Kick-off: PEM water electrolyser stack for the on-site hydrogen generator

Our customers are laboratories and small workshops that want to stop handling hydrogen cylinders. The generator needs a stack that splits deionised water with direct current. We expect to build 200 a year.

**Output and supply**
- At least 6 kg of hydrogen a day, delivered at 30 bar.
- The rectifier gives up to 150 A and 110 V DC.
- No more than 5 kWh/Nm³ at the stack, still held after 20,000 hours.
- The plant supplies 8 l/min of water at 3 bar and 60 °C. It trips at 70 °C, and at 2% hydrogen in the oxygen. Neither trip may occur in normal running between 30 A and 150 A.
- Every stack passes a 45 bar pressure test on the hydrogen side.

**Fit**
- The bay is 450 mm long, 250 mm wide and 300 mm high. The hoist takes 50 kg.
- All pipes arrive at one end: two water supplies and two returns in 1/2 inch tube, a hydrogen outlet and a drain in 1/4 inch tube, all for double-ferrule nuts.
- Each pole takes three M8 cable lugs at 25 mm pitch.
- Brackets and DIN 580 eye bolts need two M12 threads, 144 mm apart, at each end of the stack.

**Safety and service**
- The outer structure is earthed. Insulation from the poles must read at least 1 megohm at 500 V.
- The stack stands indoors in a ventilated, interlocked cabinet, which guards live parts.
- Our service workshop must be able to replace one bad cell with hand tools and a press.

**Cost**
- Works cost no more than €20,000 a stack.

Processes and suppliers are open.

# The design

**How many cells, and how large**

The rectifier fixes the current at 150 A, so output depends only on the number of cells in series. One cell makes 0.418 Nl of hydrogen per ampere-hour. Six kilograms a day is 2.78 Nm³/h, which needs 45 cells. The energy limit sets the other end: 5 kWh/Nm³ corresponds to 2.09 V a cell, and 110 V feeds 52 cells at that voltage. I take all 52. They give 0.418 × 150 × 52 = 3,260 Nl/h, about 7 kg a day.

I choose an active area of 107 × 140 mm, 150 cm², which runs at 1 A/cm². I expect 1.78 V there when new. A cell of 100 cm² would need less clamping, but at 1.5 A/cm² and roughly 0.2 ohm cm² it loses another 0.1 V, a third of the margin for ageing.

The membrane is 0.125 thick. With a recombination layer that turns back 90% of the crossing hydrogen, I estimate 1.5% hydrogen in the oxygen at 30 A and 60 °C. A membrane of 0.05 would conduct better, but would let through 2.5 times as much, 3.8%, and trip the plant.

**A plate that needs no precious coat**

Between cells I need a plate that conducts and withstands wet oxygen on one face and hydrogen at 30 bar on the other. Titanium is the obvious choice, but it takes up hydrogen, and its oxide needs a platinum coat over large areas. Fifty-one such plates work against the cost aim. I use heavily doped silicon, left bare except for titanium contacts, printed and fired on the rib crests and the end wafers' backs. The model doesn't show these yet, and counts only their thickness. They too can oxidise and take up hydrogen, so their resistance has to be measured over time before release.

The wafers are 162 square, with corners on a 212 circle because they come from a round crystal. They are 1.5 thick. Channels 0.4 deep lie back to back and leave a web of 0.7. Where the anode seal's ties cross a lip's groove only 0.48 is left, and the proof test has to load that spot too. Each face has 56 channels, 1.2 wide at 2.5 pitch. The two end wafers are 3 thick, since they spread the load into the collectors and one of them spans the port holes.

Silicon is brittle, so the pattern suits rotating diamond tools: round ends, R0.15 roots and a bevelled outline. An outside etcher removes the damaged skin, and every wafer is proof-tested. Grinding takes over two hours a wafer, more than 106 hours a stack. This is the largest threat to the cost target. Etching the channels would be cheaper, but we have no process for it.

**Sealing 52 gaps that must open again**

A bonded pack would be simple to seal but impossible to repair. Flat rubber gaskets alone would leave the squeeze on the porous layers to chance. I separate the two jobs. Polyetherimide films, 0.25 on the anode side and 0.3 on the cathode side, pinch the membrane's border and form a hard stop. The porous titanium is as thick as its frame. Carbon felt 0.4 thick lies in the 0.3 frame and, with the contacts, is squeezed by 0.116, about 1.5 MPa.

EPDM seals sit in the wafers' grooves. Lips 0.9 high, on 0.025 of transfer film, reach the membrane in 0.7 of room, a squeeze of 24%. An outer bead 0.8 high keeps the water in. Each face has one moulding, with short ties joining its loops, so nobody has to lay loose rings.

At 10,400 of each film a year, die-cutting flat sheet is the cheap route. The titanium is laser-cut, and the seals are pressed. Films, titanium and felt are gauged and paired in classes of 0.01. The membrane is bought with its sub-gasket, gas bridges and felt already attached.

**Holding against 30 bar**

Hydrogen at 3 N/mm² on 18,500 mm² pushes with 55.5 kN. The felt needs about 23 kN and the seals 5. At the 45 bar test the push is 83 kN, so the total is 111 kN. I set the clamp at 118 kN: 16 M12 rods at 7.4 kN each, or 88 MPa on 84 mm². Eight rods could carry it, but at 96 spacing they would support the plates' edges less evenly than sixteen at 48.

Each rod end carries two opposed groups of 12 nested disc springs. Four in a group would carry the load and follow creep better, but if the films ever go slack, the hydrogen would push the stack open by 0.5. With twelve, springs at 370 kN/mm in series with rods at about 1,000 hold this to 0.2, or 0.004 a cell. The price is 768 discs and little follow-up, so the clamp has to be reset after bedding in.

The end plates are 316L, 220 square. The closed one is 25 thick. By a simply supported plate estimate it bows 0.09 at 74 MPa cold, and sees about 110 MPa hot, against a yield of 170. The ported one needs 35, because its water ports reach 24.5 deep from outside and the liner seats 8 from inside. Making both 45 would cut the bow, but add 11 kg and take the stack to 52 kg, over the hoist's limit.

**Keeping 110 V off the steel**

Nickel-plated copper collectors, 5 thick, rise into tabs 71 wide. Across the lug holes 229 mm² remain, so 150 A is 0.66 A/mm². Dense graphite foil, 0.1 thick, evens the contact with the end wafers. G10 sheets, 5 thick, separate collectors from plates. Shrink sleeves cover the rods, with 8.5 of air to the cells' straight edges. The tightest place is where three rods pass through each collector: there the sleeve has only 1.5 of air round it, or about 1 on one side if the rod lies off centre.

Water and gas pass collector and insulator inside PEEK liners, with an O-ring at each end. The liners float by 0.1, so only the O-rings press on the silicon. I turn them, the 316L fittings and the glass-fibre dowels; 200 stacks a year don't justify tools for these. Plates and insulators are milled; collectors are laser-cut first. Stamped, hardened washers keep the discs' edges out of the soft plates. Rods, nuts, discs, O-rings and bonded seals are stock, which also serves the cost aim.

**Building it upright**

The fittings go into the ported plate first, while a spanner has room. The plate is turned over and takes liners, three dowels, insulator, collector, pad and anode end wafer. The third dowel stands off the line of the other two, so a layer goes on only one way. Then each cell is laid dry: anode frame, titanium, membrane assembly, cathode frame, next wafer with its seals. The closed end follows, then sleeved rods, washers, springs and nuts. A press holds 118 kN while the nuts are tightened crosswise until its load cell reads zero at the same plate gap. After a day in water at 80 °C the clamp is set again, cold.

For service, 14 turns of the nuts let the seals go slack. The rods stand 54 beyond each nut, more than this needs.

**Check against the brief**

- Hydrogen: met by calculation, 7 kg a day at 150 A, less the 1 to 2% that crosses the membrane.
- Supply: met by calculation, 93 V when new. At 2.09 V a cell it is 109 V, which leaves only about 1 V for the cables.
- Energy: 4.3 kWh/Nm³ expected when new. This and the 20,000 hours are to be tested: with 2% lost through the membrane, 5 kWh/Nm³ is reached at 2.05 V, so a cell may gain 13 microvolts an hour at most.
- Water temperature: 2.34 kW of heat warms 8 l/min by 4.2 K. At 2.09 V it is 8.5 K, so the outlet reaches 68.5 °C. Met by calculation at exactly 8 l/min and 60 °C, with little in hand at end of life; I have to ask the buyer how far the supply strays.
- Hydrogen in oxygen: 1.5% estimated at 30 A, 1.8% if the water is at 70 °C. To be tested.
- 45 bar: not shown. A freshly set clamp has 7 kN left, but the felt's and seals' loads are estimates. They have to be measured, and the preload raised if they are larger; to be tested on every stack.
- Bay: met by the bare stack, 405 × 220 × 265. Above the tabs 35 is left; the bends of cables and tubes still have to be drawn.
- Mass: estimated at 41 kg dry; to be weighed.
- Pipes, lugs and M12 threads: met. Two threads, 144 apart, lie in each plate's front edge. On eye bolts there the stack hangs front up and 265 wide, too wide for the bay, and slings round the end plates could slip off and drop 41 kg. Each plate therefore has one more M12 thread in its top edge, between two rods and 24 from the middle, on the side away from the tab next to it, which would stop an eye bolt from turning in. The stack goes into the bay on these two. The eye bolts must come out before the cables go on. The tubes must leave between the rods, which stand further out than the fittings. Once the springs are on, the water fittings take only a crowfoot spanner.
- Earth and insulation: each end plate is earthed at one of its M12 threads; the insulation is to be tested, wet. The water in the four water liners alone brings it under 1 megohm if it has less than 1.1 megohm cm, so its purity must be agreed with the buyer.
- Cell replacement: met only in part; the seals are stuck to their wafers, but no cell is bonded to the next. The day of bedding in has to be repeated afterwards, and needs water at 80 °C besides hand tools and a press. Question to the buyer: may the workshop have a heated tank for this? If not, a longer bedding in at the plant's 60 °C has to be tested.
- Cost: missed as it stands, since the stack isn't costed and nothing yet shows that it stays within €20,000. Bare silicon, die-cut films and stock clamp parts serve it; grinding works against it. The whole stack has to be costed, with an outside etcher's price for the channels beside that of grinding; etched wafers would need their own strength tests.

Creep is another open point. I estimate that films and membranes settle by 0.3 over the whole stack after bedding in, and about 0.4 would unload the lands at full pressure. The seals don't depend on the lands: a further 0.5 takes only 0.01 from each cell's squeeze. A short stack has to prove it.

The model that follows has ground channels, not etched ones. I hold it back until the cost is known, the buyer has answered and the short stack has been tested.

design.py (build123d, millimetres) builds the pieces and their assembly, and ends with product, the parts list, where each made piece names the folder of its shop programs. Its other words: bodies: what moves as one, the first standing still; joins: how the copies of a body hold; joints: a tree, each at 0 in the pose drawn; after: joints that move first; stops: copies that meet at the end of a range; order: each copy with the way it comes from, and how far; show: about six seconds of the product at work; comes_out: pulls right out; part_of: the larger machine; yearly: how many are made in a year; spec: the ratings, loads, sizes and flows of such a product; tools: tool points with their payload. Part 1 of 2:

FILE: design.py
"""PEM water electrolyzer stack: 52 cells on silicon bipolar plates, clamped by 16 sprung tie rods."""

import math
from functools import cache

from build123d import *


# Flat pieces lie on z = 0: their x is the product's y, their y points up, their z runs from the ported to the closed end.

# End plates and insulators
PLATE = 220
PLATE_R = 3
PORTED_T = 35
CLOSED_T = 25
EDGE_BREAK = 0.3
INSULATOR_T = 5
MOUNT_D, MOUNT_PITCH = 12, 1.75  # M12, for brackets, eye bolts and each plate's earth lug
MOUNT_SPAN = 144
LIFT_X = 24  # one more such thread in each plate's top edge: between two rods, and on the side away from the tab next to it
MOUNT_SINK = 13.2
MOUNT_CORE = 10.2
MOUNT_THREAD, MOUNT_DRILL = 24, 30  # depths: a DIN 580 eye bolt seats on its collar before it meets the tap's run-out
DRILL_POINT = 140

# Tie rods, sleeves, washers, springs and nuts
ROD_D, ROD_PITCH, ROD_L = 12, 1.75, 405
ROD_CHAMFER = 0.6
RODS_A_SIDE = 5
ROD_STEP = 48
ROD_HOLE = 14  # passes the sleeve
ROD_LEAD_IN = 1  # at both mouths of every rod hole: twice the step at the sleeve's end
SLEEVE_D = 13
SLEEVE_RIB = 0.15  # the tube sinks between the thread's crests; the ribs are drawn as rings
SLEEVE_GRIP = 0.08  # shrunk into the thread's crests
SLEEVE_SHORT = 1  # the sleeve ends this far inside each plate's outer face
DISC_OD, DISC_ID, DISC_T, DISC_FREE_CONE = 25, 12.2, 1.5, 0.55  # DIN 2093 A25
# The nuts are set by load, not by torque: a press holds the stack at 118 kN, and they are tightened crosswise until its load
# cell reads zero at the same plate gap. This is repeated, cold, after frames and membranes have bedded in for a day in water of 80 C
DISC_PRELOAD = 0.08  # 615 N a disc, 7.4 kN a rod
DISC_EDGE = 0.2
DISCS_NESTED = 12  # in each of a pack's two opposed groups
WASHER_ID, WASHER_T = 12.5, 1.5  # a hard washer as wide as the discs keeps the first one's edge out of the soft plate
NUT_AF, NUT_H = 18, 10.8  # ISO 4032 M12
HEX_CHAMFER = 30
RELEASE_TURNS = 30  # bring the nuts to the rods' ends; the seals are slack after 14

# Current collectors
COLLECTOR_T = 5
COLLECTOR_R, TAB_ROOT_R = 1, 2
TAB_W, TAB_H = 71, 45
COLLECTOR_HOLE = 16  # keeps the live copper off the sleeves of the earthed rods
LUG_HOLE = 8.4  # for M8 cable lugs, DIN 46235
LUGS, LUG_STEP, LUG_DOWN = 3, 25, 12.5
PROBE_D, PROBE_SPAN = 1.5, 48  # for a voltage probe and a thermocouple
PROBE_DEPTH = 4  # the positive collector has its pair in the rear edge
PAD_T = 0.1  # graphite foil of 1.8 g/cm3: thin and dense, so that the end wafers don't bend into it

# Cells
CELLS = 52
CELL = 162
INGOT_D = 212  # the wafers' corners are what is left of the round crystal
FRAME_R = 1
WAFER_T = 1.5
END_WAFER_T = 3  # the end wafers spread the lands' load into the pads, and carry it across the liners' holes
WAFER_BEVEL = 0.15  # round the outline, against chipping

# The membrane is as large as the frames, and its whole border is pinched between them. The titanium layer lies in the anode frame's
# window, the carbon felt in the cathode frame's. All are stacked dry; frames and border are the clamp's hard stop
ANODE_FRAME_T, CATHODE_FRAME_T = 0.25, 0.3  # bare film
TITANIUM_T = ANODE_FRAME_T
SUB_GASKET_T = 0.025  # with its soft coats; it keeps the border to size, and carries it over the titanium's edge
MEMBRANE_T = 0.125
CARBON_FREE = 0.4  # drawn free; with the wafers' contacts it is squeezed 0.116 (29%, about 1.5 MPa), whatever the membrane's thickness
# Frames, titanium and felt are gauged and paired: the felt matches its frame within this, and the titanium is up to this much thinner
# than its frame, never thicker. The felt's squeeze stays between 0.096 and 0.126 in every cell
GAUGE_CLASS = 0.01
ACTIVE_W, ACTIVE_H, WINDOW_R = 107, 140, 2  # the sub-gasket's window, 150 cm2
CARBON_LAP, LIP_LAP, TITANIUM_LAP = 0.5, 2, 4  # beyond that window all round: the cathode frame covers the titanium's edge
TITANIUM_PLAY = 0.2  # all round in the anode frame's window
TONGUE_X = 62.5  # two tongues of the titanium layer reach this far, and carry the cathode's frame and lips across the water feeds
TONGUE_ROOT_R = 0.8
BRIDGE_W, BRIDGE_T = 13.5, 0.275  # stiff film on the membrane: it carries the anode's lips across the hydrogen feeds
BRIDGE_GAP = 0.3  # to the felt

# Three insulating dowels stand outside the seals. Two, in opposite corners, bring manifolds, windows and beads of all layers into line;
# the third is far off their line, so that a layer goes on in one way only
DOWEL_D, DOWEL_L = 4, 170  # they guide the last wafer while the seals are slack, and end 4 inside the clamped closed plate
DOWEL_X, DOWEL_Y = 71, 69  # the pair, from the stack's axis
KEY_X, KEY_Y = 65, 75  # the third
DOWEL_TIP, DOWEL_TAPER = 2, 15  # length and angle of the lead-in at each end
DOWEL_HOLE = 4.2  # in wafers, films and pads
DOWEL_SLOT = 5.2  # the films' second hole is this long toward the first, and their third this wide
DOWEL_GUIDE = 4.5  # in the collectors
DOWEL_CLEAR = 6  # through the insulators and the closed plate, which the tie rods carry
DOWEL_SEAT_D, DOWEL_SEAT = 4.1, 10  # in the ported plate, with room for epoxy

# Flow fields and manifolds; the rear half is the front half turned 180 degrees about the stack's axis
CHANNELS, CHANNEL_STEP, CHANNEL_W = 56, 2.5, 1.2
FEED_W = 0.8  # narrow, since tongues and bridges span the feeds under load
GROOVE_DEPTH, GROOVE_TOLERANCE = 0.4, 0.015  # of channels, feeds and the lips' grooves, which leave webs of 0.7
ROOT_R, FIELD_R = 0.15, 0.8  # at the root of every wall, and at the flow field's corners
ANODE_HEADERS, CATHODE_HEADERS = 3, 1  # cross grooves at each end of the channels
HEADER_X = 52.5
PORT_X = -67
WATER_PORT_Y = (15, -50)
GAS_PORT_Y = 53
WATER_SLOT_Y = (13, -41)
WATER_SLOT_W, WATER_SLOT_L = 8.5, 48
GAS_MANIFOLD_D = 6

# Cell seals: one moulding for each face of a wafer, drawn free, and stuck cold into its grooves. Lips reach through the frames and seal
# on the membrane itself: round the cathode's room and its water manifolds, and round the anode's gas manifolds. Pressure sets each
# against its groove's wall and its frame's edge. A bead under the anode frame keeps the water in.
# Lips and bead are squeezed 24 to 25%, and fill 80% of their room at most
SEAL_W, GROOVE_W = 1.2, 1.8
LIP_T, BEAD_T = 0.9, 0.8  # heights within 0.03
CREST_BEVEL = 0.35  # leaves a flat crest, which doesn't dent the wet membrane
BEAD_DEPTH = 0.62  # grooves of bead and ties; another lies behind them only where the anode's ties cross the ears
SEAL_GLUE = 0.025  # polyisobutylene transfer film on the foot; it only holds the seal while the wafer is laid
LIP_PLAY = 0.2  # the frames stand back this far from a lip's groove
BEAD_INSET = 3  # from the wafer's edge and the dowel holes to the middle of the bead
RING_OFFSET, EAR_OFFSET = 2, 5  # from a manifold's edge to the middle of the lip that shuts it off, and of the one that takes it in
SEAL_BEND = 2.5  # least radius at the middle of a lip or bead
TIE_W, TIE_BEVEL, TIE_PLAY = 0.8, 0.2, 0.25  # short, narrow beads pass the frames' webs, and make each seal one piece

LINER_SEAT = 8  # depth in the end plate
LINER_PLAY = 0.2  # on the diameter; the liners also locate insulator and collector on the end plate
# Each liner is faced to the measured depth of its port less this play; it floats between its O-rings and never bears on the silicon
LINER_END_PLAY, LINER_TOLERANCE = 0.1, 0.02
LINER_CHAMFER, SEAT_LEAD_IN = 0.3, 0.5
PORT_BEVEL = 0.2  # stays inside the bonded seal's lip
CORD = 2  # O-rings, drawn free; they are squeezed 25%, and 21 to 28% with the liner at one end
RING_RECESS = 1.45  # depth of the counterbore that backs an O-ring from outside
RING_GRIP = 0.25  # the counterbore is this much smaller than its ring, which therefore stays in it face down
FERRULE_ANGLE = 20
NOSE_PILOT = 1.5  # the plain tip that leads a tube nut onto its thread
WATER = dict(
    name="water", bore=8, liner=16, ring=9,
    stud_size="G3/8", stud=16.662, stud_pitch=1.337, stud_l=21, stud_relief=(14.7, 2.5),  # ISO 228; 25 N m with PTFE paste
    core=15.25, thread=21, drill=23.5, spot=(24.3, 1),  # the tapped port, and the spot face that centres its seal
    seal=(17.28, 19.63, 23.8, 2.03, 0.3),  # bonded seal: lip, steel inside, outside, thickness, lip's rise
    collar=(26.8, 5.5), hexagon=(27, 8.5),  # between the spring packs it takes a crowfoot spanner, from the plate's middle
    nose_size="3/4-20", nose=19.05, nose_pitch=1.27, nose_l=12, nose_relief=(17.3, 2.5),  # UNEF, double-ferrule end for 1/2 inch tube
    tube=12.9, tube_depth=12.7, cone=15.2,  # the socket takes ASTM A269 tube at its largest
)
GAS = dict(
    name="gas", bore=4, liner=12, ring=5,
    stud_size="G1/8", stud=9.728, stud_pitch=0.907, stud_l=13, stud_relief=(8.4, 2),  # ISO 228; 6 N m with PTFE paste
    core=8.8, thread=12.5, drill=15.5, spot=(16.4, 1.7),  # the tapped port and its spot face
    seal=(10.37, 12.35, 15.88, 2.03, 0.3),
    collar=None, hexagon=(17, 4),  # held by a second spanner while the tube nut is tightened
    nose_size="7/16-20", nose=11.11, nose_pitch=1.27, nose_l=11, nose_relief=(9.4, 2.5),  # UNF, double-ferrule end for 1/4 inch tube
    tube=6.5, tube_depth=8, cone=8.4,  # the socket takes ASTM A269 tube at its largest
)

CELL_VOLTS = 1.78
AMPS = 150  # 1 A/cm2: 3.3 Nm3/h of hydrogen at 4.25 kWh/Nm3
THERMONEUTRAL_VOLTS = 1.48
GAS_BAR, WATER_BAR = 30, 3
SEALED_AREA = 18500  # mm2 that the hydrogen presses on, with an allowance for the water's push

# Sizes that follow
AXIS_Z = PLATE / 2
MEMBRANE_Z = ANODE_FRAME_T + SUB_GASKET_T  # above a cell's anode wafer
CATHODE_Z = MEMBRANE_Z + MEMBRANE_T
CELL_GAP = CATHODE_Z + CATHODE_FRAME_T
SEAL_SEAT = GROOVE_DEPTH - SEAL_GLUE  # a lip's foot, under its wafer's face
EAR_R = GAS_MANIFOLD_D / 2 + EAR_OFFSET
LIP_BERTH = GROOVE_W / 2 + LIP_PLAY  # from the middle of a lip to the frame behind it
CELL_STEP = WAFER_T + CELL_GAP
WAFERS_X = (CELLS * CELL_STEP - WAFER_T) / 2 + END_WAFER_T  # from the middle to the end wafers' backs
COLLECTOR_X = WAFERS_X + PAD_T  # inner faces, from the middle
INSULATOR_X = COLLECTOR_X + COLLECTOR_T
PLATE_X = INSULATOR_X + INSULATOR_T
PORTED_FACE, CLOSED_FACE = -PLATE_X - PORTED_T, PLATE_X + CLOSED_T
SLEEVE_L = CLOSED_FACE - PORTED_FACE - 2 * SLEEVE_SHORT
LINER_L = LINER_SEAT + INSULATOR_T + COLLECTOR_T + PAD_T - LINER_END_PLAY
WATER_MIDDLE, WATER_SPAN = sum(WATER_SLOT_Y) / 2, WATER_SLOT_Y[0] - WATER_SLOT_Y[1] + WATER_SLOT_L  # over both slots of one side
DOWEL_TIP_D = DOWEL_D - 2 * DOWEL_TIP * math.tan(math.radians(DOWEL_TAPER))
TAB_X, TAB_TOP = (CELL - TAB_W) / 2, PLATE / 2 + TAB_H
DISC_CONE = DISC_FREE_CONE - DISC_PRELOAD
DISC_SLOPE = DISC_CONE / ((DISC_OD - DISC_ID) / 2 - DISC_EDGE)
PACK_L = 2 * (DISCS_NESTED * DISC_T + DISC_CONE)
# The nut bears in the last disc's cone, so the outer group flattens half as much as the inner; both are drawn alike
NUT_SEAT = WASHER_T + PACK_L - DISC_CONE + DISC_SLOPE * (NUT_AF - DISC_ID) / 2
RELEASE = RELEASE_TURNS * ROD_PITCH
ROD_ROW = [(k - (RODS_A_SIDE - 1) / 2) * ROD_STEP for k in range(RODS_A_SIDE)]
RODS = [(x, y) for x in ROD_ROW for y in ROD_ROW if ROD_ROW[-1] in (abs(x), abs(y))]


def both_halves(points):
    return [*points, *[(-x, -y) for x, y in points]]


WATER_PORTS = both_halves([(PORT_X, y) for y in WATER_PORT_Y])
WATER_SLOTS = both_halves([(PORT_X, y) for y in WATER_SLOT_Y])
GAS_PORTS = both_halves([(PORT_X, GAS_PORT_Y)])
PORTS = [(WATER, WATER_PORTS), (GAS, GAS_PORTS)]
DOWELS = [*both_halves([(-DOWEL_X, DOWEL_Y)]), (KEY_X, KEY_Y)]
ANODE_TIE = (BEAD_INSET - CELL / 2, PORT_X - GAS_MANIFOLD_D / 2 - RING_OFFSET, GAS_PORT_Y)  # from x, to x, at y
CATHODE_TIE = (PORT_X + WATER_SLOT_W / 2 + RING_OFFSET, -ACTIVE_W / 2 - LIP_LAP, WATER_MIDDLE)
COLLECTOR_RODS = [(x, ROD_ROW[-1]) for x in ROD_ROW[1:-1]]


# Sketches that several pieces share


def plate_sketch():
    with BuildSketch() as plate:
        RectangleRounded(PLATE, PLATE, PLATE_R)
        with Locations(*RODS):
            Circle(ROD_HOLE / 2, mode=Mode.SUBTRACT)
    return plate.sketch


def liner_holes_sketch():
    with BuildSketch() as holes:
        for port, places in PORTS:
            with Locations(*places):
                Circle(port["liner"] / 2)
    return holes.sketch


def collector_sketch(side):
    """side: 1 for a tab at the rear, -1 for one at the front."""
    edge, step = side * CELL / 2, side * (CELL / 2 - TAB_W)
    corners = [(-edge, -CELL / 2), (edge, -CELL / 2), (edge, TAB_TOP), (step, TAB_TOP), (step, PLATE / 2), (-edge, PLATE / 2)]
    with BuildSketch() as collector:
        Polygon(*corners[::side], align=None)
        fillet(collector.vertices().sort_by_distance((step, PLATE / 2, 0))[1:], COLLECTOR_R)
        fillet(collector.vertices().sort_by_distance((step, PLATE / 2, 0))[0], TAB_ROOT_R)
        with Locations(*COLLECTOR_RODS):
            Circle(COLLECTOR_HOLE / 2, mode=Mode.SUBTRACT)
        with Locations((side * TAB_X, TAB_TOP - LUG_DOWN)), GridLocations(LUG_STEP, 0, LUGS, 1):
            Circle(LUG_HOLE / 2, mode=Mode.SUBTRACT)
    return collector.sketch


def dowel_holes_sketch():
    with BuildSketch() as holes:
        with Locations(*DOWELS):
            Circle(DOWEL_HOLE / 2)
    return holes.sketch


def wafer_sketch():
    with BuildSketch() as wafer:
        Rectangle(CELL, CELL)
        Circle(INGOT_D / 2, mode=Mode.INTERSECT)
        add(dowel_holes_sketch(), mode=Mode.SUBTRACT)
    return wafer.sketch


def water_manifolds_sketch():
    with BuildSketch() as manifolds:
        with Locations(*WATER_SLOTS):
            SlotOverall(WATER_SLOT_L, WATER_SLOT_W, rotation=90)
    return manifolds.sketch


def gas_manifolds_sketch():
    with BuildSketch() as manifolds:
        with Locations(*GAS_PORTS):
            Circle(GAS_MANIFOLD_D / 2)
    return manifolds.sketch


def film_sketch():
    with BuildSketch() as film:
        RectangleRounded(CELL, CELL, FRAME_R)
        add(water_manifolds_sketch(), mode=Mode.SUBTRACT)
        add(gas_manifolds_sketch(), mode=Mode.SUBTRACT)
        with Locations(DOWELS[0]):
            Circle(DOWEL_HOLE / 2, mode=Mode.SUBTRACT)
        with Locations(DOWELS[1]):
            SlotOverall(DOWEL_SLOT, DOWEL_HOLE, rotation=-math.degrees(math.atan2(DOWEL_Y, DOWEL_X)), mode=Mode.SUBTRACT)
        with Locations(DOWELS[2]):
            Circle(DOWEL_SLOT / 2, mode=Mode.SUBTRACT)
    return film.sketch


def window_sketch(grown):
    with BuildSketch() as window:
        RectangleRounded(ACTIVE_W + 2 * grown, ACTIVE_H + 2 * grown, WINDOW_R + grown)
    return window.sketch


def tongued_sketch(reach, tip_r, inset=0):
    """The anode's room, made smaller by inset, with a tongue toward each side's water manifolds."""
    lap, span = TITANIUM_LAP + TITANIUM_PLAY - inset, WATER_SPAN - 2 * inset
    with BuildSketch() as room:
        add(window_sketch(lap))
        with Locations(*both_halves([(-reach / 2, WATER_MIDDLE)])):
            RectangleRounded(reach, span, tip_r)
        roots = both_halves([(-ACTIVE_W / 2 - lap, WATER_MIDDLE + side * span / 2) for side in (1, -1)])
        fillet([room.vertices().sort_by_distance((*root, 0))[0] for root in roots], TONGUE_ROOT_R + inset)
    return room.sketch


def titanium_sketch():
    return tongued_sketch(TONGUE_X, FRAME_R, TITANIUM_PLAY)


def bead_loop_sketch(grown=0):
    """What the middle of the bead encloses, grown all round. It gives way to the dowels, and is alike in both halves."""
    edge, berth = CELL / 2 - BEAD_INSET + grown, DOWEL_HOLE / 2 + BEAD_INSET - grown
    with BuildSketch() as loop:
        Rectangle(2 * edge, 2 * edge)
        with Locations(*both_halves([(-DOWEL_X - CELL / 2, DOWEL_Y + CELL / 2), (KEY_X + CELL / 2, KEY_Y + CELL / 2)])):
            RectangleRounded(CELL + 2 * berth, CELL + 2 * berth, berth, mode=Mode.SUBTRACT)
        turns = both_halves([(berth - DOWEL_X, edge), (-edge, DOWEL_Y - berth), (KEY_X - berth, edge), (edge, KEY_Y - berth)])
        fillet([loop.vertices().sort_by_distance((*turn, 0))[0] for turn in turns], SEAL_BEND + grown)
    return loop.sketch


def cathode_lips_sketch(grown=0):
    """What the middles of the cathode's lips enclose, grown all round: the felt with an ear round each gas manifold, and the water manifolds."""
    ring = 2 * (RING_OFFSET + grown)
    with BuildSketch() as rooms:
        add(window_sketch(LIP_LAP + grown))
        with Locations(*both_halves([(PORT_X / 2, GAS_PORT_Y)])):
            SlotCenterToCenter(-PORT_X, 2 * (EAR_R + grown))
        roots = both_halves([(-ACTIVE_W / 2 - LIP_LAP - grown, GAS_PORT_Y + side * (EAR_R + grown)) for side in (1, -1)])
        fillet([rooms.vertices().sort_by_distance((*root, 0))[0] for root in roots], SEAL_BEND - grown)
        with Locations(*both_halves([(PORT_X, WATER_MIDDLE)])):
            RectangleRounded(WATER_SLOT_W + ring, WATER_SPAN + ring, SEAL_BEND + grown)
    return rooms.sketch


def anode_lips_sketch(grown=0):
    """What the middles of the anode's lips enclose, grown all round: the gas manifolds."""
    with BuildSketch() as rooms:
        with Locations(*GAS_PORTS):
            Circle(GAS_MANIFOLD_D / 2 + RING_OFFSET + grown)
    return rooms.sketch


def band_sketch(enclosed, width):
    with BuildSketch() as band:
        add(enclosed(width / 2))
        add(enclosed(-width / 2), mode=Mode.SUBTRACT)
    return band.sketch


def ties_sketch(start, end, y, play=0):
    """The ties' grooves, made smaller by play. They reach to the middle of a lip, whose other half keeps an unbroken floor."""
    with BuildSketch() as ties:
        with Locations(*both_halves([((start + end) / 2, y)])):
            SlotOverall(end - start - 2 * play, TIE_W + 2 * (TIE_PLAY - play))
    return ties.sketch


# End plates, insulators, collectors and pads


def rims(plate):
    """The outline's edges on both faces of a flat piece."""
    return [edge for face in plate.faces().filter_by(Plane.XY) for edge in face.outer_wire().edges()]


def mouths(plate, places):
    """The edges of the round holes at these places, on both faces of a flat piece."""
    circles = [wire.edge() for face in plate.faces().filter_by(Plane.XY) for wire in face.inner_wires()]
    return [edge for edge in circles if (round(edge.arc_center.X, 3), round(edge.arc_center.Y, 3)) in places]


def end_plate(thickness, lift_x):
    with BuildPart() as plate:
        extrude(plate_sketch(), amount=thickness)
        chamfer(rims(plate), EDGE_BREAK)
        chamfer(mouths(plate, RODS), ROD_LEAD_IN)
        seats = [Plane((-PLATE / 2, y, thickness / 2), z_dir=(-1, 0, 0)) for y in (-MOUNT_SPAN / 2, MOUNT_SPAN / 2)]
        seats.append(Plane((lift_x, PLATE / 2, thickness / 2), z_dir=(0, 1, 0)))
        with Locations(*seats):
            CounterSinkHole(MOUNT_D / 2, MOUNT_SINK / 2, MOUNT_THREAD, 90)
            Hole(MOUNT_CORE / 2, MOUNT_DRILL)
        with Locations(*[seat.offset(-MOUNT_DRILL) for seat in seats]):
            point = MOUNT_CORE / 2 / math.tan(math.radians(DRILL_POINT / 2))
            Cone(0, MOUNT_CORE / 2, point, align=(Align.CENTER, Align.CENTER, Align.MAX), mode=Mode.SUBTRACT)
    return plate.part


def port_seat(port):
    """How far a bonded seal's seat lies under the plate's outer face."""
    return port["spot"][1]


def make_ported_end_plate():
    with BuildPart() as plate:
        add(end_plate(PORTED_T, -LIFT_X))
        for port, places in PORTS:
            seats = [Plane((*spot, port_seat(port)), z_dir=(0, 0, -1)) for spot in places]
            with Locations(*places):
                Hole(port["spot"][0] / 2, port_seat(port))
            with Locations(*seats):
                CounterSinkHole(port["stud"] / 2, port["stud"] / 2 + PORT_BEVEL, port["thread"], 90)
                Hole(port["core"] / 2, port["drill"])
                Hole(port["bore"] / 2)
            with Locations(Plane.XY.offset(PORTED_T)), Locations(*places):
                CounterSinkHole(port["liner"] / 2, port["liner"] / 2 + SEAT_LEAD_IN, LINER_SEAT, 90)
        with Locations(Plane.XY.offset(PORTED_T)), Locations(*DOWELS):
            CounterSinkHole(DOWEL_SEAT_D / 2, DOWEL_SEAT_D / 2 + EDGE_BREAK, DOWEL_SEAT, 90)
    return plate.part


def make_closed_end_plate():
    with BuildPart() as plate:
        add(end_plate(CLOSED_T, LIFT_X))
        with Locations(*DOWELS):
            Hole(DOWEL_CLEAR / 2)
        chamfer(mouths(plate, DOWELS), EDGE_BREAK)
    return plate.part


def insulator(ports=()):
    with BuildPart() as sheet:
        extrude(plate_sketch(), amount=INSULATOR_T)
        for port, places in ports:
            with Locations(*places):
                Hole(port["liner"] / 2)
        with Locations(*DOWELS):
            Hole(DOWEL_CLEAR / 2)
        chamfer(mouths(sheet, DOWELS + WATER_PORTS + GAS_PORTS), EDGE_BREAK)
        chamfer(mouths(sheet, RODS), ROD_LEAD_IN)
    return sheet.part


def make_ported_insulator():
    return insulator(PORTS)


def make_closed_insulator():
    return insulator()


def collector(side, ports=()):
    with BuildPart() as plate:
        extrude(collector_sketch(side), amount=COLLECTOR_T)
        for port, places in ports:
            with Locations(*places):
                Hole(port["liner"] / 2)
        with Locations(*DOWELS):
            Hole(DOWEL_GUIDE / 2)
        chamfer(plate.edges().filter_by(Plane.XY) - mouths(plate, COLLECTOR_RODS), EDGE_BREAK)
        chamfer(mouths(plate, COLLECTOR_RODS), ROD_LEAD_IN)
        edge = Plane((side * CELL / 2, 0, COLLECTOR_T / 2), x_dir=(0, 1, 0), z_dir=(side, 0, 0))
        with Locations(edge), GridLocations(PROBE_SPAN, 0, 2, 1):
            Hole(PROBE_D / 2, PROBE_DEPTH)
    return plate.part


def make_positive_collector():
    return collector(1, PORTS)


def make_negative_collector():
    return collector(-1)


def make_ported_contact_pad():
    with BuildPart() as pad:
        extrude(wafer_sketch(), amount=PAD_T)
        extrude(liner_holes_sketch(), amount=PAD_T, mode=Mode.SUBTRACT)
    return pad.part


def make_closed_contact_pad():
    with BuildPart() as pad:
        extrude(wafer_sketch(), amount=PAD_T)
    return pad.part


# Cells


def grooves(sketch, way, depth=GROOVE_DEPTH):
    """What is taken out of a wafer's face at z = 0. way: -1 from its upper face, 1 from its lower."""
    with BuildPart() as cut:
        extrude(sketch, amount=depth, dir=(0, 0, way))
        chamfer(cut.edges().group_by(Axis.Z)[::way][-1], ROOT_R)  # the root's radius is drawn as its chord
    return cut.part


def flow_field(headers, manifolds, mouth, way):
    """Parallel channels inside a border, cross grooves that spread the flow, and the feeds that open into each manifold's mouth."""
    rows = [(k - (CHANNELS - 1) / 2) * CHANNEL_STEP for k in range(CHANNELS)]
    width, height, feed_l = 2 * HEADER_X, 2 * rows[-1], abs(PORT_X) - HEADER_X
    with BuildSketch() as border:
        RectangleRounded(width + CHANNEL_W, height + CHANNEL_W, FIELD_R)
        Rectangle(width - CHANNEL_W, height - CHANNEL_W, mode=Mode.SUBTRACT)
    with BuildSketch() as channel:
        Rectangle(width, CHANNEL_W)
    with BuildSketch() as header:
        Rectangle(CHANNEL_W, height)
    with BuildSketch() as feed:
        SlotCenterToCenter(feed_l, FEED_W)
    with BuildPart() as field:
        add(grooves(border.sketch, way))
        with GridLocations(0, CHANNEL_STEP, 1, CHANNELS - 2):
            add(grooves(channel.sketch, way))
        with Locations(*[(x - math.copysign(feed_l / 2, x), row) for x, y in manifolds for row in rows if abs(row - y) + FEED_W < mouth / 2]):
            add(grooves(feed.sketch, way))
        if headers > 1:
            with Locations(*both_halves([(HEADER_X - k * CHANNEL_STEP, 0) for k in range(1, headers)])):
                add(grooves(header.sketch, way))
    return field.part


@cache
def anode_grooves():
    """The water channels and the seal's grooves."""
    return [flow_field(ANODE_HEADERS, WATER_SLOTS, WATER_SLOT_L, -1), grooves(band_sketch(anode_lips_sketch, GROOVE_W), -1),
            grooves(band_sketch(bead_loop_sketch, GROOVE_W) + ties_sketch(*ANODE_TIE), -1, BEAD_DEPTH)]


@cache
def cathode_grooves():
    """The hydrogen channels and the seal's grooves."""
    return [flow_field(CATHODE_HEADERS, GAS_PORTS, GAS_MANIFOLD_D, 1), grooves(band_sketch(cathode_lips_sketch, GROOVE_W), 1),
            grooves(ties_sketch(*CATHODE_TIE), 1, BEAD_DEPTH)]


def plain_wafer(thickness):
    with BuildPart() as wafer:
        extrude(wafer_sketch(), amount=thickness)
        chamfer(rims(wafer), WAFER_BEVEL)
    return wafer.part


def make_bipolar_plate(thickness=WAFER_T):
    with BuildPart() as wafer:
        add(plain_wafer(thickness))
        extrude(water_manifolds_sketch(), amount=thickness, mode=Mode.SUBTRACT)
        extrude(gas_manifolds_sketch(), amount=thickness, mode=Mode.SUBTRACT)
        add(cathode_grooves(), mode=Mode.SUBTRACT)
        with Locations((0, 0, thickness)):
            add(anode_grooves(), mode=Mode.SUBTRACT)
    return wafer.part


def make_anode_end_wafer(thickness=END_WAFER_T):
    """Channelled on one side; the liners' O-rings seal on its flat back."""
    with BuildPart() as wafer:
        add(plain_wafer(thickness))
        for port, places in PORTS:
            with Locations(*places):
                Hole(port["bore"] / 2)
        with Locations((0, 0, thickness)):
            add(grooves(water_manifolds_sketch(), -1), mode=Mode.SUBTRACT)
            add(anode_grooves(), mode=Mode.SUBTRACT)
    return wafer.part


def make_cathode_end_wafer(thickness=END_WAFER_T):
    """Channelled on one side and pierced only for the dowels: the manifolds end here."""
    with BuildPart() as wafer:
        add(plain_wafer(thickness))
        add(cathode_grooves(), mode=Mode.SUBTRACT)
    return wafer.part


def ridge(sketch, height, bevel, way):
    """A lip, bead or tie with its flat foot at z = 0. way: 1 if the crest points to +z, else -1."""
    with BuildPart() as rubber:
        extrude(sketch, amount=height, dir=(0, 0, way))
        chamfer(rubber.edges().group_by(Axis.Z)[::way][-1], bevel)
    return rubber.part


def make_anode_seal():
    with BuildPart() as seal:
        add(ridge(band_sketch(anode_lips_sketch, SEAL_W), LIP_T, CREST_BEVEL, 1))
        with Locations((0, 0, GROOVE_DEPTH - BEAD_DEPTH)):
            add(ridge(ties_sketch(*ANODE_TIE, TIE_PLAY), BEAD_T, TIE_BEVEL, 1))
            add(ridge(band_sketch(bead_loop_sketch, SEAL_W), BEAD_T, CREST_BEVEL, 1))
    return seal.part


def make_cathode_seal():
    with BuildPart() as seal:
        add(ridge(band_sketch(cathode_lips_sketch, SEAL_W), LIP_T, CREST_BEVEL, -1))
        with Locations((0, 0, BEAD_DEPTH - GROOVE_DEPTH)):
            add(ridge(ties_sketch(*CATHODE_TIE, TIE_PLAY), BEAD_T, TIE_BEVEL, -1))
    return seal.part


def make_anode_frame():
    """Its window opens into the water manifolds."""
    with BuildPart() as frame:
        extrude(film_sketch(), amount=ANODE_FRAME_T)
        extrude(tongued_sketch(WATER_SLOT_W / 2 - PORT_X, WATER_SLOT_W / 2), amount=ANODE_FRAME_T, mode=Mode.SUBTRACT)
        extrude(anode_lips_sketch(LIP_BERTH), amount=ANODE_FRAME_T, mode=Mode.SUBTRACT)
    return frame.part


def make_cathode_frame():
    with BuildPart() as frame:
        extrude(film_sketch(), amount=CATHODE_FRAME_T)
        extrude(cathode_lips_sketch(LIP_BERTH), amount=CATHODE_FRAME_T, mode=Mode.SUBTRACT)
    return frame.part


def make_titanium_layer():
    with BuildPart() as layer:  # sintered sheet, 30% pores, drawn solid
        extrude(titanium_sketch(), amount=TITANIUM_T)
    return layer.part


def make_sub_gasket():
    """It ends outside the anode's lips, so that neither of its faces is open to the hydrogen."""
    with BuildPart() as film:
        extrude(film_sketch(), amount=SUB_GASKET_T)
        extrude(window_sketch(0), amount=SUB_GASKET_T, mode=Mode.SUBTRACT)
        extrude(anode_lips_sketch(LIP_BERTH), amount=SUB_GASKET_T, mode=Mode.SUBTRACT)
    return film.part


def make_membrane():
    with BuildPart() as membrane:
        extrude(film_sketch(), amount=MEMBRANE_T)
        extrude(window_sketch(0), amount=-SUB_GASKET_T)  # recombination layer and anode catalyst fill the sub-gasket's window
    return membrane.part


def make_carbon_layer():
    with BuildPart() as layer:  # porous felt, drawn solid
        extrude(window_sketch(CARBON_LAP), amount=CARBON_FREE)
    return layer.part


def make_gas_bridge():
    """Fills an ear of the cathode's room, from the gas manifold at its origin to the felt."""
    length = -PORT_X - ACTIVE_W / 2 - CARBON_LAP - BRIDGE_GAP
    with BuildPart() as bridge:
        with BuildSketch():
            Circle(BRIDGE_W / 2)
            Rectangle(length, BRIDGE_W, align=(Align.MIN, Align.CENTER))
            Circle(GAS_MANIFOLD_D / 2, mode=Mode.SUBTRACT)
        extrude(amount=BRIDGE_T)
    return bridge.part


def make_cell_dowel():
    with BuildPart() as dowel:
        with BuildSketch(Plane.XZ):
            Polygon((0, 0), (DOWEL_TIP_D / 2, 0), (DOWEL_D / 2, DOWEL_TIP), (DOWEL_D / 2, DOWEL_L - DOWEL_TIP),
                    (DOWEL_TIP_D / 2, DOWEL_L), (0, DOWEL_L), align=None)
        revolve(axis=Axis.Z)
    return dowel.part


# Ports


def ring_recess(port):
    return port["ring"] + 2 * CORD - RING_GRIP


def liner(port):
    """Keeps the fluid off collector and insulator; an O-ring lies in each end face."""
    with BuildPart() as tube:
        with BuildSketch():
            Circle((port["liner"] - LINER_PLAY) / 2)
        extrude(amount=LINER_L)
        chamfer(tube.edges().filter_by(GeomType.CIRCLE), LINER_CHAMFER)
        Hole(port["bore"] / 2)
        with Locations((0, 0, 0), (0, 0, LINER_L)):
            Hole(ring_recess(port) / 2, RING_RECESS)
    return tube.part


def hexagon(flats, height):
    """A hexagon on z = 0, chamfered down to its flats at both ends."""
    corner = flats / math.sqrt(3)
    drop = flats / 2 * math.tan(math.radians(HEX_CHAMFER))
    with BuildPart() as prism:
        with BuildSketch():
            RegularPolygon(corner, 6)
        extrude(amount=height)
        with BuildSketch(Plane.XZ):
            Polygon((flats / 2, 0), (flats, 0), (flats, drop), align=None)
            Polygon((flats / 2, height), (flats, height - drop), (flats, height), align=None)
        revolve(axis=Axis.Z, mode=Mode.SUBTRACT)
    return prism.part


def fitting(port):
    """Male connector body; z = 0 bears on the bonded seal, and the stud points to -z."""
    collar_d, collar_h = port["collar"] or (0, 0)
    shoulder = collar_h + port["hexagon"][1]
    tip = shoulder + port["nose_l"]
    cone_l = (port["cone"] - port["tube"]) / 2 / math.tan(math.radians(FERRULE_ANGLE))
    with BuildPart() as body:
        with Locations((0, 0, collar_h)):
            add(hexagon(*port["hexagon"]))
        if collar_h:
            Cylinder(collar_d / 2, collar_h, align=(Align.CENTER, Align.CENTER, Align.MIN))
        for end, root, way, pilot in (("stud", 0, -1, 0), ("nose", shoulder, 1, NOSE_PILOT)):
            major, length = port[end] / 2, port[end + "_l"] - pilot
            minor, relief = port[end + "_relief"][0] / 2, port[end + "_relief"][1]
            lead = major - minor
            outline = [(0, 0), (minor, 0), (minor, relief), (major, relief + lead), (major, length - lead), (minor, length), (0, length)]
            with BuildSketch(Plane.XZ):
                Polygon(*[(r, root + way * z) for r, z in outline][::way], align=None)
            revolve(axis=Axis.Z)
        with Locations((0, 0, tip)):
            Cylinder(port["nose_relief"][0] / 2, NOSE_PILOT, align=(Align.CENTER, Align.CENTER, Align.MAX))
        Hole(port["bore"] / 2)
        with BuildSketch(Plane.XZ):  # the tube's socket and the front ferrule's seat
            floor = tip - port["tube_depth"]
            Polygon((0, floor), (port["tube"] / 2, floor), (port["tube"] / 2, tip - cone_l), (port["cone"] / 2, tip), (0, tip), align=None)
        revolve(axis=Axis.Z, mode=Mode.SUBTRACT)
    return body.part


def seal_ring(port):
    _, inside, outside, thickness, _ = port["seal"]
    with BuildPart() as ring:
        with BuildSketch():
            Circle(outside / 2)
            Circle(inside / 2, mode=Mode.SUBTRACT)
        extrude(amount=thickness)
    return ring.part


def seal_lip(port):
    bore, steel, _, thickness, rise = port["seal"]
    r, w = bore / 2, (steel - bore) / 2
    lower = [(r, 0.3 * thickness), (r + w / 4, -rise), (r + w / 2, -rise), (r + w, 0)]
    with BuildPart() as lip:
        with BuildSketch(Plane.XZ):
            Polygon(*lower, *[(x, thickness - z) for x, z in reversed(lower)], align=None)
        revolve(axis=Axis.Z)
    return lip.part


def o_ring(port):
    with BuildPart() as ring:
        Torus((port["ring"] + CORD) / 2, CORD / 2)
    return ring.part


def make_water_liner():
    return liner(WATER)


def make_gas_liner():
    return liner(GAS)


def make_water_fitting():
    return fitting(WATER)


def make_gas_fitting():
    return fitting(GAS)


def make_water_seal_ring():
    return seal_ring(WATER)


def make_gas_seal_ring():
    return seal_ring(GAS)


def make_water_seal_lip():
    return seal_lip(WATER)


def make_gas_seal_lip():
    return seal_lip(GAS)


def make_water_o_ring():
    return o_ring(WATER)


def make_gas_o_ring():
    return o_ring(GAS)


# Clamp


def make_tie_rod():
    with BuildPart() as rod:
        Cylinder(ROD_D / 2, ROD_L, align=(Align.CENTER, Align.CENTER, Align.MAX))
        chamfer(rod.edges().filter_by(GeomType.CIRCLE), ROD_CHAMFER)
    return rod.part


def make_rod_sleeve():
    with BuildPart() as sleeve:
        with BuildSketch():
            Circle(SLEEVE_D / 2)
            Circle((ROD_D - SLEEVE_GRIP) / 2, mode=Mode.SUBTRACT)
        extrude(amount=SLEEVE_L)
        with BuildSketch(Plane.XZ):  # ribbed where it lies open, and plain inside the plates
            with Locations((SLEEVE_D / 2, -PORTED_FACE - SLEEVE_SHORT)), GridLocations(0, ROD_PITCH, 1, int(2 * INSULATOR_X / ROD_PITCH)):
                Polygon((0, -ROD_PITCH / 3), (0, ROD_PITCH / 3), (-SLEEVE_RIB, 0), align=None)
        revolve(axis=Axis.Z, mode=Mode.SUBTRACT)
    return sleeve.part


def make_thrust_washer():
    with BuildPart() as washer:
        with BuildSketch():
            Circle(DISC_OD / 2)
            Circle(WASHER_ID / 2, mode=Mode.SUBTRACT)
        extrude(amount=WASHER_T)
    return washer.part


def make_disc_spring():
    """Drawn as loaded; its outer edge stands on z = 0."""
    inner, outer = DISC_ID / 2, DISC_OD / 2
    with BuildPart() as disc:
        with BuildSketch(Plane.XZ):
            Polygon((inner, DISC_CONE), (outer - DISC_EDGE, 0), (outer, DISC_EDGE), (outer, DISC_T - DISC_EDGE),
                    (outer - DISC_EDGE, DISC_T), (inner, DISC_CONE + DISC_T), align=None)
        revolve(axis=Axis.Z)
    return disc.part


def make_nut():
    with BuildPart() as nut:
        add(hexagon(NUT_AF, NUT_H))
        Hole(ROD_D / 2)
    return nut.part


# Places


def at(x, spot=(0, 0), way=1):
    """A piece's origin at x along the stack and at a spot of the plates; its z points to the closed end, or back (way -1)."""
    return Plane((x, spot[0], AXIS_Z + spot[1]), x_dir=(0, 1, 0), z_dir=(way, 0, 0)).location


def point(x, spot=(0, 0)):
    return [x, spot[0], AXIS_Z + spot[1]]


def on_rod_ends(*seats):
    """For each end, each seat (distance from the plate, 1 to face outward or -1 inward) and each rod."""
    return [at(face + out * distance, rod, out * way) for face, out in ENDS for distance, way in seats for rod in RODS]


def in_cells(above):
    """In each cell, this far from its anode wafer's face."""
    return [at(-WAFERS_X + END_WAFER_T + k * CELL_STEP + above) for k in range(CELLS)]


def in_ears():
    """At each gas manifold of each cell, on the membrane's cathode side; x points to the felt."""
    return [cell * Rot(Z=turn) * Pos(PORT_X, GAS_PORT_Y) for cell in in_cells(CATHODE_Z) for turn in (0, 180)]


def on_seats(port, places, above=0):
    return [at(PORTED_FACE + port_seat(port) - above, spot, -1) for spot in places]


def in_liners(places, *heights):
    return [at(-PLATE_X - LINER_SEAT + height, spot) for height in heights for spot in places]


ENDS = [(PORTED_FACE, -1), (CLOSED_FACE, 1)]
DISC_SEATS = [*[(WASHER_T + k * DISC_T, 1) for k in range(DISCS_NESTED)],
              *[(WASHER_T + PACK_L - k * DISC_T, -1) for k in reversed(range(DISCS_NESTED))]]
RING_GLAND = RING_RECESS + LINER_END_PLAY / 2
RING_SEATS = (RING_GLAND / 2, LINER_L + LINER_END_PLAY - RING_GLAND / 2)


# Names, threads and steps of the product


def copies(name, count, batch=0):
    """The names of one batch of so many copies."""
    return [f"{name}-{batch * count + k + 1}" for k in range(count)]


def made(name, material, finish, **more):
    return {name: {"folder": name.lower().replace(" ", "_"), "material": material, "finish": finish, **more}}


def thread(male, diameter, pitch, start, end):
    return {"male": male, "d": diameter, "pitch": pitch, "from": start, "to": end}


def mount_threads(thickness, lift_x):
    return [*[thread(False, MOUNT_D, MOUNT_PITCH, [-PLATE / 2, y, thickness / 2], [MOUNT_THREAD - PLATE / 2, y, thickness / 2])
              for y in (-MOUNT_SPAN / 2, MOUNT_SPAN / 2)],
            thread(False, MOUNT_D, MOUNT_PITCH, [lift_x, PLATE / 2, thickness / 2], [lift_x, PLATE / 2 - MOUNT_THREAD, thickness / 2])]


def fitting_tip(port):
    return (port["collar"] or (0, 0))[1] + port["hexagon"][1] + port["nose_l"]


def fitting_threads(port):
    tip = fitting_tip(port)
    return [thread(True, port["stud"], port["stud_pitch"], [0, 0, -port["stud_relief"][1]], [0, 0, -port["stud_l"]]),
            thread(True, port["nose"], port["nose_pitch"], [0, 0, tip - port["nose_l"] + port["nose_relief"][1]], [0, 0, tip - NOSE_PILOT])]


def mouth(port, spot):
    """The middle of a fitting's tube socket."""
    return point(PORTED_FACE + port_seat(port) - port["seal"][3] - fitting_tip(port) + port["tube_depth"] / 2, spot)


def put(names, way=1, travel=30):
    return {"put": names, "from": [way, 0, 0], "travel": travel}


def put_as_one(name, first, *steps, travel=30):
    """Pieces that are put together on the bench, and then go into the stack."""
    return [{"group": name, "steps": [{"put": [first]}, *steps]}, put([f"@{name}"], travel=travel)]


def put_liner(kind, k, count):
    return put_as_one(f"{kind.lower()} liner {k} with rings", f"{kind} liner-{k}", put([f"{kind} O-ring-{k}"], -1), put([f"{kind} O-ring-{count + k}"]))


def put_wafer(k):
    """The wafer that closes cell k and begins the next; it takes its seals on the bench."""
    seals = [put([f"{side} seal-{cell}"], way, END_WAFER_T) for side, cell, way in (("Cathode", k, -1), ("Anode", k + 1, 1)) if 1 <= cell <= CELLS]
    return put_as_one(f"wafer {k} with seals", WAFERS[k], *seals, travel=DOWEL_L - k * CELL_STEP)


def put_cell(k):
    """Its layers are laid dry over the dowels, and its second wafer follows."""
    layers = [[f"Anode frame-{k}"], [f"Titanium layer-{k}"],
              [f"Sub gasket-{k}", f"Membrane-{k}", f"Carbon layer-{k}", *copies("Gas bridge", N_GAS, k - 1)],
              [f"Cathode frame-{k}"]]
    return [*[put(layer, travel=DOWEL_L - k * CELL_STEP) for layer in layers], *put_wafer(k)]

N_RODS, N_WATER, N_GAS, PACK = len(RODS), len(WATER_PORTS), len(GAS_PORTS), len(DISC_SEATS)
PORT_KINDS = [("Water", N_WATER), ("Gas", N_GAS)]
ROD_OUT = (ROD_L - CLOSED_FACE + PORTED_FACE) / 2
PORT_THREADS = [thread(False, port["stud"], port["stud_pitch"], [*spot, port_seat(port)], [*spot, port_seat(port) + port["thread"]])
                for port, places in PORTS for spot in places]
ROD_END = CLOSED_FACE + ROD_OUT
NUT_OFF = 360 * math.ceil((ROD_OUT - NUT_SEAT) / ROD_PITCH)
NUTS_OFF = {f"nut {k + 1}": NUT_OFF for k in range(N_RODS)}
NUTS_BACK = {f"nut {k + 1}": 360 * RELEASE_TURNS for k in range(N_RODS)}
WAFERS = ["Anode end wafer-1", *copies("Bipolar plate", CELLS - 1), "Cathode end wafer-1"]
# Sub-gasket, bridges and carbon felt come hot-pressed onto the membrane. Its recombination layer turns 90% of the hydrogen that diffuses
# through back into water, which leaves 0.3% in the oxygen at 60 C and full current, and 1.5% at a fifth of it
MEA = (f"membrane electrode assembly 150 cm2: reinforced PFSA {MEMBRANE_T} with platinum recombination layer, iridium oxide and platinum coats, "
       f"soft-coated PEN sub-gasket {SUB_GASKET_T}, PEN port bridges {BRIDGE_T}, carbon felt {CARBON_FREE} in classes of {GAUGE_CLASS}")
WATER_SEAL = "bonded seal G 3/8, 17.28 x 23.8 x 2.03, stainless steel and FKM"
GAS_SEAL = "bonded seal G 1/8, 10.37 x 15.88 x 2.03, stainless steel and FKM"

if __name__ == "__main__":
    bipolar_plate, membrane, cell_dowel = make_bipolar_plate(), make_membrane(), make_cell_dowel()
    anode_seal, anode_frame, titanium_layer = make_anode_seal(), make_anode_frame(), make_titanium_layer()
    cathode_seal, cathode_frame, carbon_layer = make_cathode_seal(), make_cathode_frame(), make_carbon_layer()
    sub_gasket, gas_bridge = make_sub_gasket(), make_gas_bridge()
    water_liner, water_o_ring, water_fitting = make_water_liner(), make_water_o_ring(), make_water_fitting()
    gas_liner, gas_o_ring, gas_fitting = make_gas_liner(), make_gas_o_ring(), make_gas_fitting()
    water_seal_ring, water_seal_lip = make_water_seal_ring(), make_water_seal_lip()
    gas_seal_ring, gas_seal_lip = make_gas_seal_ring(), make_gas_seal_lip()
    tie_rod, rod_sleeve = make_tie_rod(), make_rod_sleeve()
    thrust_washer, disc_spring, nut = make_thrust_washer(), make_disc_spring(), make_nut()
    assembly = Compound(children=[
        at(PORTED_FACE) * make_ported_end_plate(),  # Ported end plate-1
        at(-PLATE_X) * make_ported_insulator(),  # Ported insulator-1
        at(-INSULATOR_X) * make_positive_collector(),  # Positive collector-1
        at(-COLLECTOR_X) * make_ported_contact_pad(),  # Ported contact pad-1
        at(-WAFERS_X) * make_anode_end_wafer(),  # Anode end wafer-1
        *[place * anode_seal for place in in_cells(-SEAL_SEAT)],  # Anode seal
        *[place * anode_frame for place in in_cells(0)],  # Anode frame
        *[place * titanium_layer for place in in_cells(0)],  # Titanium layer
        *[place * sub_gasket for place in in_cells(ANODE_FRAME_T)],  # Sub gasket
        *[place * membrane for place in in_cells(MEMBRANE_Z)],  # Membrane
        *[place * carbon_layer for place in in_cells(CATHODE_Z)],  # Carbon layer
        *[place * gas_bridge for place in in_ears()],  # Gas bridge
        *[place * cathode_frame for place in in_cells(CATHODE_Z)],  # Cathode frame
        *[place * cathode_seal for place in in_cells(CELL_GAP + SEAL_SEAT)],  # Cathode seal
        *[place * bipolar_plate for place in in_cells(CELL_GAP)[:-1]],  # Bipolar plate
        at(WAFERS_X - END_WAFER_T) * make_cathode_end_wafer(),  # Cathode end wafer-1
        at(WAFERS_X) * make_closed_contact_pad(),  # Closed contact pad-1
        at(COLLECTOR_X) * make_negative_collector(),  # Negative collector-1
        at(INSULATOR_X) * make_closed_insulator(),  # Closed insulator-1
        at(PLATE_X) * make_closed_end_plate(),  # Closed end plate-1
        *[at(-PLATE_X - DOWEL_SEAT, spot) * cell_dowel for spot in DOWELS],  # Cell dowel
        *[place * water_liner for place in in_liners(WATER_PORTS, LINER_END_PLAY / 2)],  # Water liner
        *[place * gas_liner for place in in_liners(GAS_PORTS, LINER_END_PLAY / 2)],  # Gas liner
        *[place * water_o_ring for place in in_liners(WATER_PORTS, *RING_SEATS)],  # Water O-ring
        *[place * gas_o_ring for place in in_liners(GAS_PORTS, *RING_SEATS)],  # Gas O-ring
        *[place * water_seal_ring for place in on_seats(WATER, WATER_PORTS)],  # Water seal ring
        *[place * water_seal_lip for place in on_seats(WATER, WATER_PORTS)],  # Water seal lip
        *[place * gas_seal_ring for place in on_seats(GAS, GAS_PORTS)],  # Gas seal ring
        *[place * gas_seal_lip for place in on_seats(GAS, GAS_PORTS)],  # Gas seal lip
        *[place * water_fitting for place in on_seats(WATER, WATER_PORTS, WATER["seal"][3])],  # Water fitting
        *[place * gas_fitting for place in on_seats(GAS, GAS_PORTS, GAS["seal"][3])],  # Gas fitting
        *[at((PORTED_FACE + CLOSED_FACE + ROD_L) / 2, rod) * tie_rod for rod in RODS],  # Tie rod
        *[at(PORTED_FACE + SLEEVE_SHORT, rod) * rod_sleeve for rod in RODS],  # Rod sleeve
        *[place * thrust_washer for place in on_rod_ends((0, 1))],  # Thrust washer
        *[place * disc_spring for place in on_rod_ends(*DISC_SEATS)],  # Disc spring
        *[place * nut for place in on_rod_ends((NUT_SEAT, 1))],  # Nut
    ])

product = {
    "name": "PEM electrolyzer cell stack",
    "yearly": 200,
    "part_of": "hydrogen generator",
    "pieces": {
        **made("Ported end plate", "stainless steel 316L", "stainless steel", threads=mount_threads(PORTED_T, -LIFT_X) + PORT_THREADS),
        **made("Closed end plate", "stainless steel 316L", "stainless steel", threads=mount_threads(CLOSED_T, LIFT_X)),
        **made("Ported insulator", "G10 laminate", "#45454b plastic"),
        **made("Closed insulator", "G10 laminate", "#45454b plastic"),
        # The copper is half-hard, so that the tabs bear a hand's push; the material names no temper
        **made("Positive collector", "copper ETP", "nickel"),
        **made("Negative collector", "copper ETP", "nickel"),
        # The pads are flexible foil, not block graphite
        **made("Ported contact pad", "graphite", "graphite"),
        **made("Closed contact pad", "graphite", "graphite"),
        **made("Bipolar plate", "crystal silicon", "#2c3442 plastic"),
        **made("Anode end wafer", "crystal silicon", "#2c3442 plastic"),
        **made("Cathode end wafer", "crystal silicon", "#2c3442 plastic"),
        **made("Anode seal", "rubber EPDM", "black rubber"),
        **made("Cathode seal", "rubber EPDM", "black rubber"),
        # Frames and membranes bear 21 to 26 MPa on the lands. After bedding in they may creep 0.4 all together before the lands unload
        # at full pressure; lips, beads and felt don't depend on that, since each further 0.5 takes only 0.01 from their squeeze
        **made("Anode frame", "PEI", "#55565a plastic"),
        **made("Cathode frame", "PEI", "#55565a plastic"),
        **made("Titanium layer", "titanium grade 2", "titanium"),  # porous sinter of this grade, coated with platinum
        **made("Cell dowel", "pultruded GRP", "#d8d6c0 plastic"),
        **made("Water liner", "PEEK", "#c2b398 plastic"),
        **made("Gas liner", "PEEK", "#c2b398 plastic"),
        **made("Water fitting", "stainless steel 316L", "stainless steel", threads=fitting_threads(WATER)),
        **made("Gas fitting", "stainless steel 316L", "stainless steel", threads=fitting_threads(GAS)),
        **made("Thrust washer", "steel C45", "zinc steel"),
        "Membrane": {"bought": MEA, "material": "PFA", "finish": "#303034 plastic", "grams": 6.4},  # PFSA ionomer
        "Sub gasket": {"bought": MEA, "material": "polyester film", "finish": "#55565a plastic", "grams": 0.3},
        "Gas bridge": {"bought": MEA, "material": "polyester film", "finish": "#55565a plastic", "grams": 0.08},
        "Carbon layer": {"bought": MEA, "material": "carbon felt", "finish": "graphite", "grams": 2},
        "Water O-ring": {"bought": f"ORING {WATER['ring']}x{CORD}", "material": "rubber EPDM"},
        "Gas O-ring": {"bought": f"ORING {GAS['ring']}x{CORD}", "material": "rubber EPDM"},
        "Water seal ring": {"bought": WATER_SEAL, "material": "stainless steel 316", "finish": "stainless steel", "grams": 2.25},
        "Water seal lip": {"bought": WATER_SEAL, "material": "rubber FKM", "finish": "black rubber", "grams": 0.3},
        "Gas seal ring": {"bought": GAS_SEAL, "material": "stainless steel 316", "finish": "stainless steel", "grams": 1.3},
        "Gas seal lip": {"bought": GAS_SEAL, "material": "rubber FKM", "finish": "black rubber", "grams": 0.15},
        "Tie rod": {"bought": f"ROD M{ROD_D}x{ROD_L}", "finish": "zinc steel"},  # class 8.8, zinc flake
        "Rod sleeve": {"bought": "heat-shrink tube, polyolefin, 16/8, 600 V", "material": "LDPE", "finish": "#222225 plastic", "grams": 5},  # cross-linked
        "Disc spring": {"bought": "disc spring DIN 2093 A, 25 x 12.2 x 1.5, 2930 N", "material": "spring steel 51CrV4", "finish": "zinc steel", "grams": 4.4},
        "Nut": {"bought": f"ISO4032 M{ROD_D}", "finish": "zinc steel"},
    },
    # Washers and discs lie loose on the rods, and are listed with what pushes them along; the nuts of the ported end are set once,
    # and are listed with their rods although they unscrew like the others
    "bodies": {
        "stack": ["Ported end plate-1"],
        "closed end": ["Closed end plate-1", *copies("Thrust washer", N_RODS, 1), *copies("Disc spring", N_RODS * PACK, 1)],
        "insulator": ["Closed insulator-1"],
        "collector": ["Negative collector-1"],
        **{f"rod {k}": [f"Tie rod-{k}", f"Rod sleeve-{k}", f"Nut-{k}", f"Thrust washer-{k}", *copies("Disc spring", N_RODS * PACK)[k - 1::N_RODS]]
           for k in range(1, N_RODS + 1)},
        **{f"nut {k}": [f"Nut-{N_RODS + k}"] for k in range(1, N_RODS + 1)},
    },
    "joins": [
        *[[sleeve, rod, "press"] for sleeve, rod in zip(copies("Rod sleeve", N_RODS), copies("Tie rod", N_RODS))],  # shrunk on by heat
        *[[dowel, "Ported end plate-1", "glue"] for dowel in copies("Cell dowel", len(DOWELS))],  # they stay when cells are lifted off
        *[[seal, wafer, "glue"] for seal, wafer in zip(copies("Anode seal", CELLS), WAFERS)],
        *[[seal, wafer, "glue"] for seal, wafer in zip(copies("Cathode seal", CELLS), WAFERS[1:])],
    ],
    # A slack rod can also turn
    "joints": [
        *[{"name": f"rod {k}", "type": "slide", "on": "stack", "moves": f"rod {k}", "at": point(PORTED_FACE, rod), "axis": [-1, 0, 0],
           "range": [0, ROD_END - PORTED_FACE], "after": {f"nut {k}": NUT_OFF}, "comes_out": True} for k, rod in enumerate(RODS, 1)],
        *[{"name": f"nut {k}", "type": "screw", "on": f"rod {k}", "moves": f"nut {k}", "at": point(CLOSED_FACE + NUT_SEAT, rod), "axis": [1, 0, 0],
           "pitch": ROD_PITCH, "range": [0, NUT_OFF], "comes_out": True} for k, rod in enumerate(RODS, 1)],
        {"name": "closed end", "type": "slide", "on": "stack", "moves": "closed end", "at": point(PLATE_X), "axis": [1, 0, 0],
         "range": [0, ROD_END - PLATE_X], "after": NUTS_OFF, "comes_out": True},
        {"name": "insulator", "type": "slide", "on": "stack", "moves": "insulator", "at": point(INSULATOR_X), "axis": [1, 0, 0],
         "range": [0, ROD_END - INSULATOR_X], "after": {**NUTS_OFF, "closed end": ROD_END - PLATE_X}, "comes_out": True},
        {"name": "collector", "type": "slide", "on": "stack", "moves": "collector", "at": point(COLLECTOR_X), "axis": [1, 0, 0],
         "range": [0, ROD_END - COLLECTOR_X], "after": {**NUTS_OFF, "closed end": ROD_END - PLATE_X, "insulator": ROD_END - INSULATOR_X}, "comes_out": True},
    ],
    "stops": [
        *[{"joint": f"rod {k}", "at": 0, "between": [f"Thrust washer-{k}", "Ported end plate-1"]} for k in range(1, N_RODS + 1)],
        {"joint": "collector", "at": 0, "between": ["Negative collector-1", "Closed contact pad-1"]},
        {"joint": "insulator", "at": 0, "between": ["Closed insulator-1", "Negative collector-1"]},
        {"joint": "closed end", "at": 0, "between": ["Closed end plate-1", "Closed insulator-1"]},
    ],
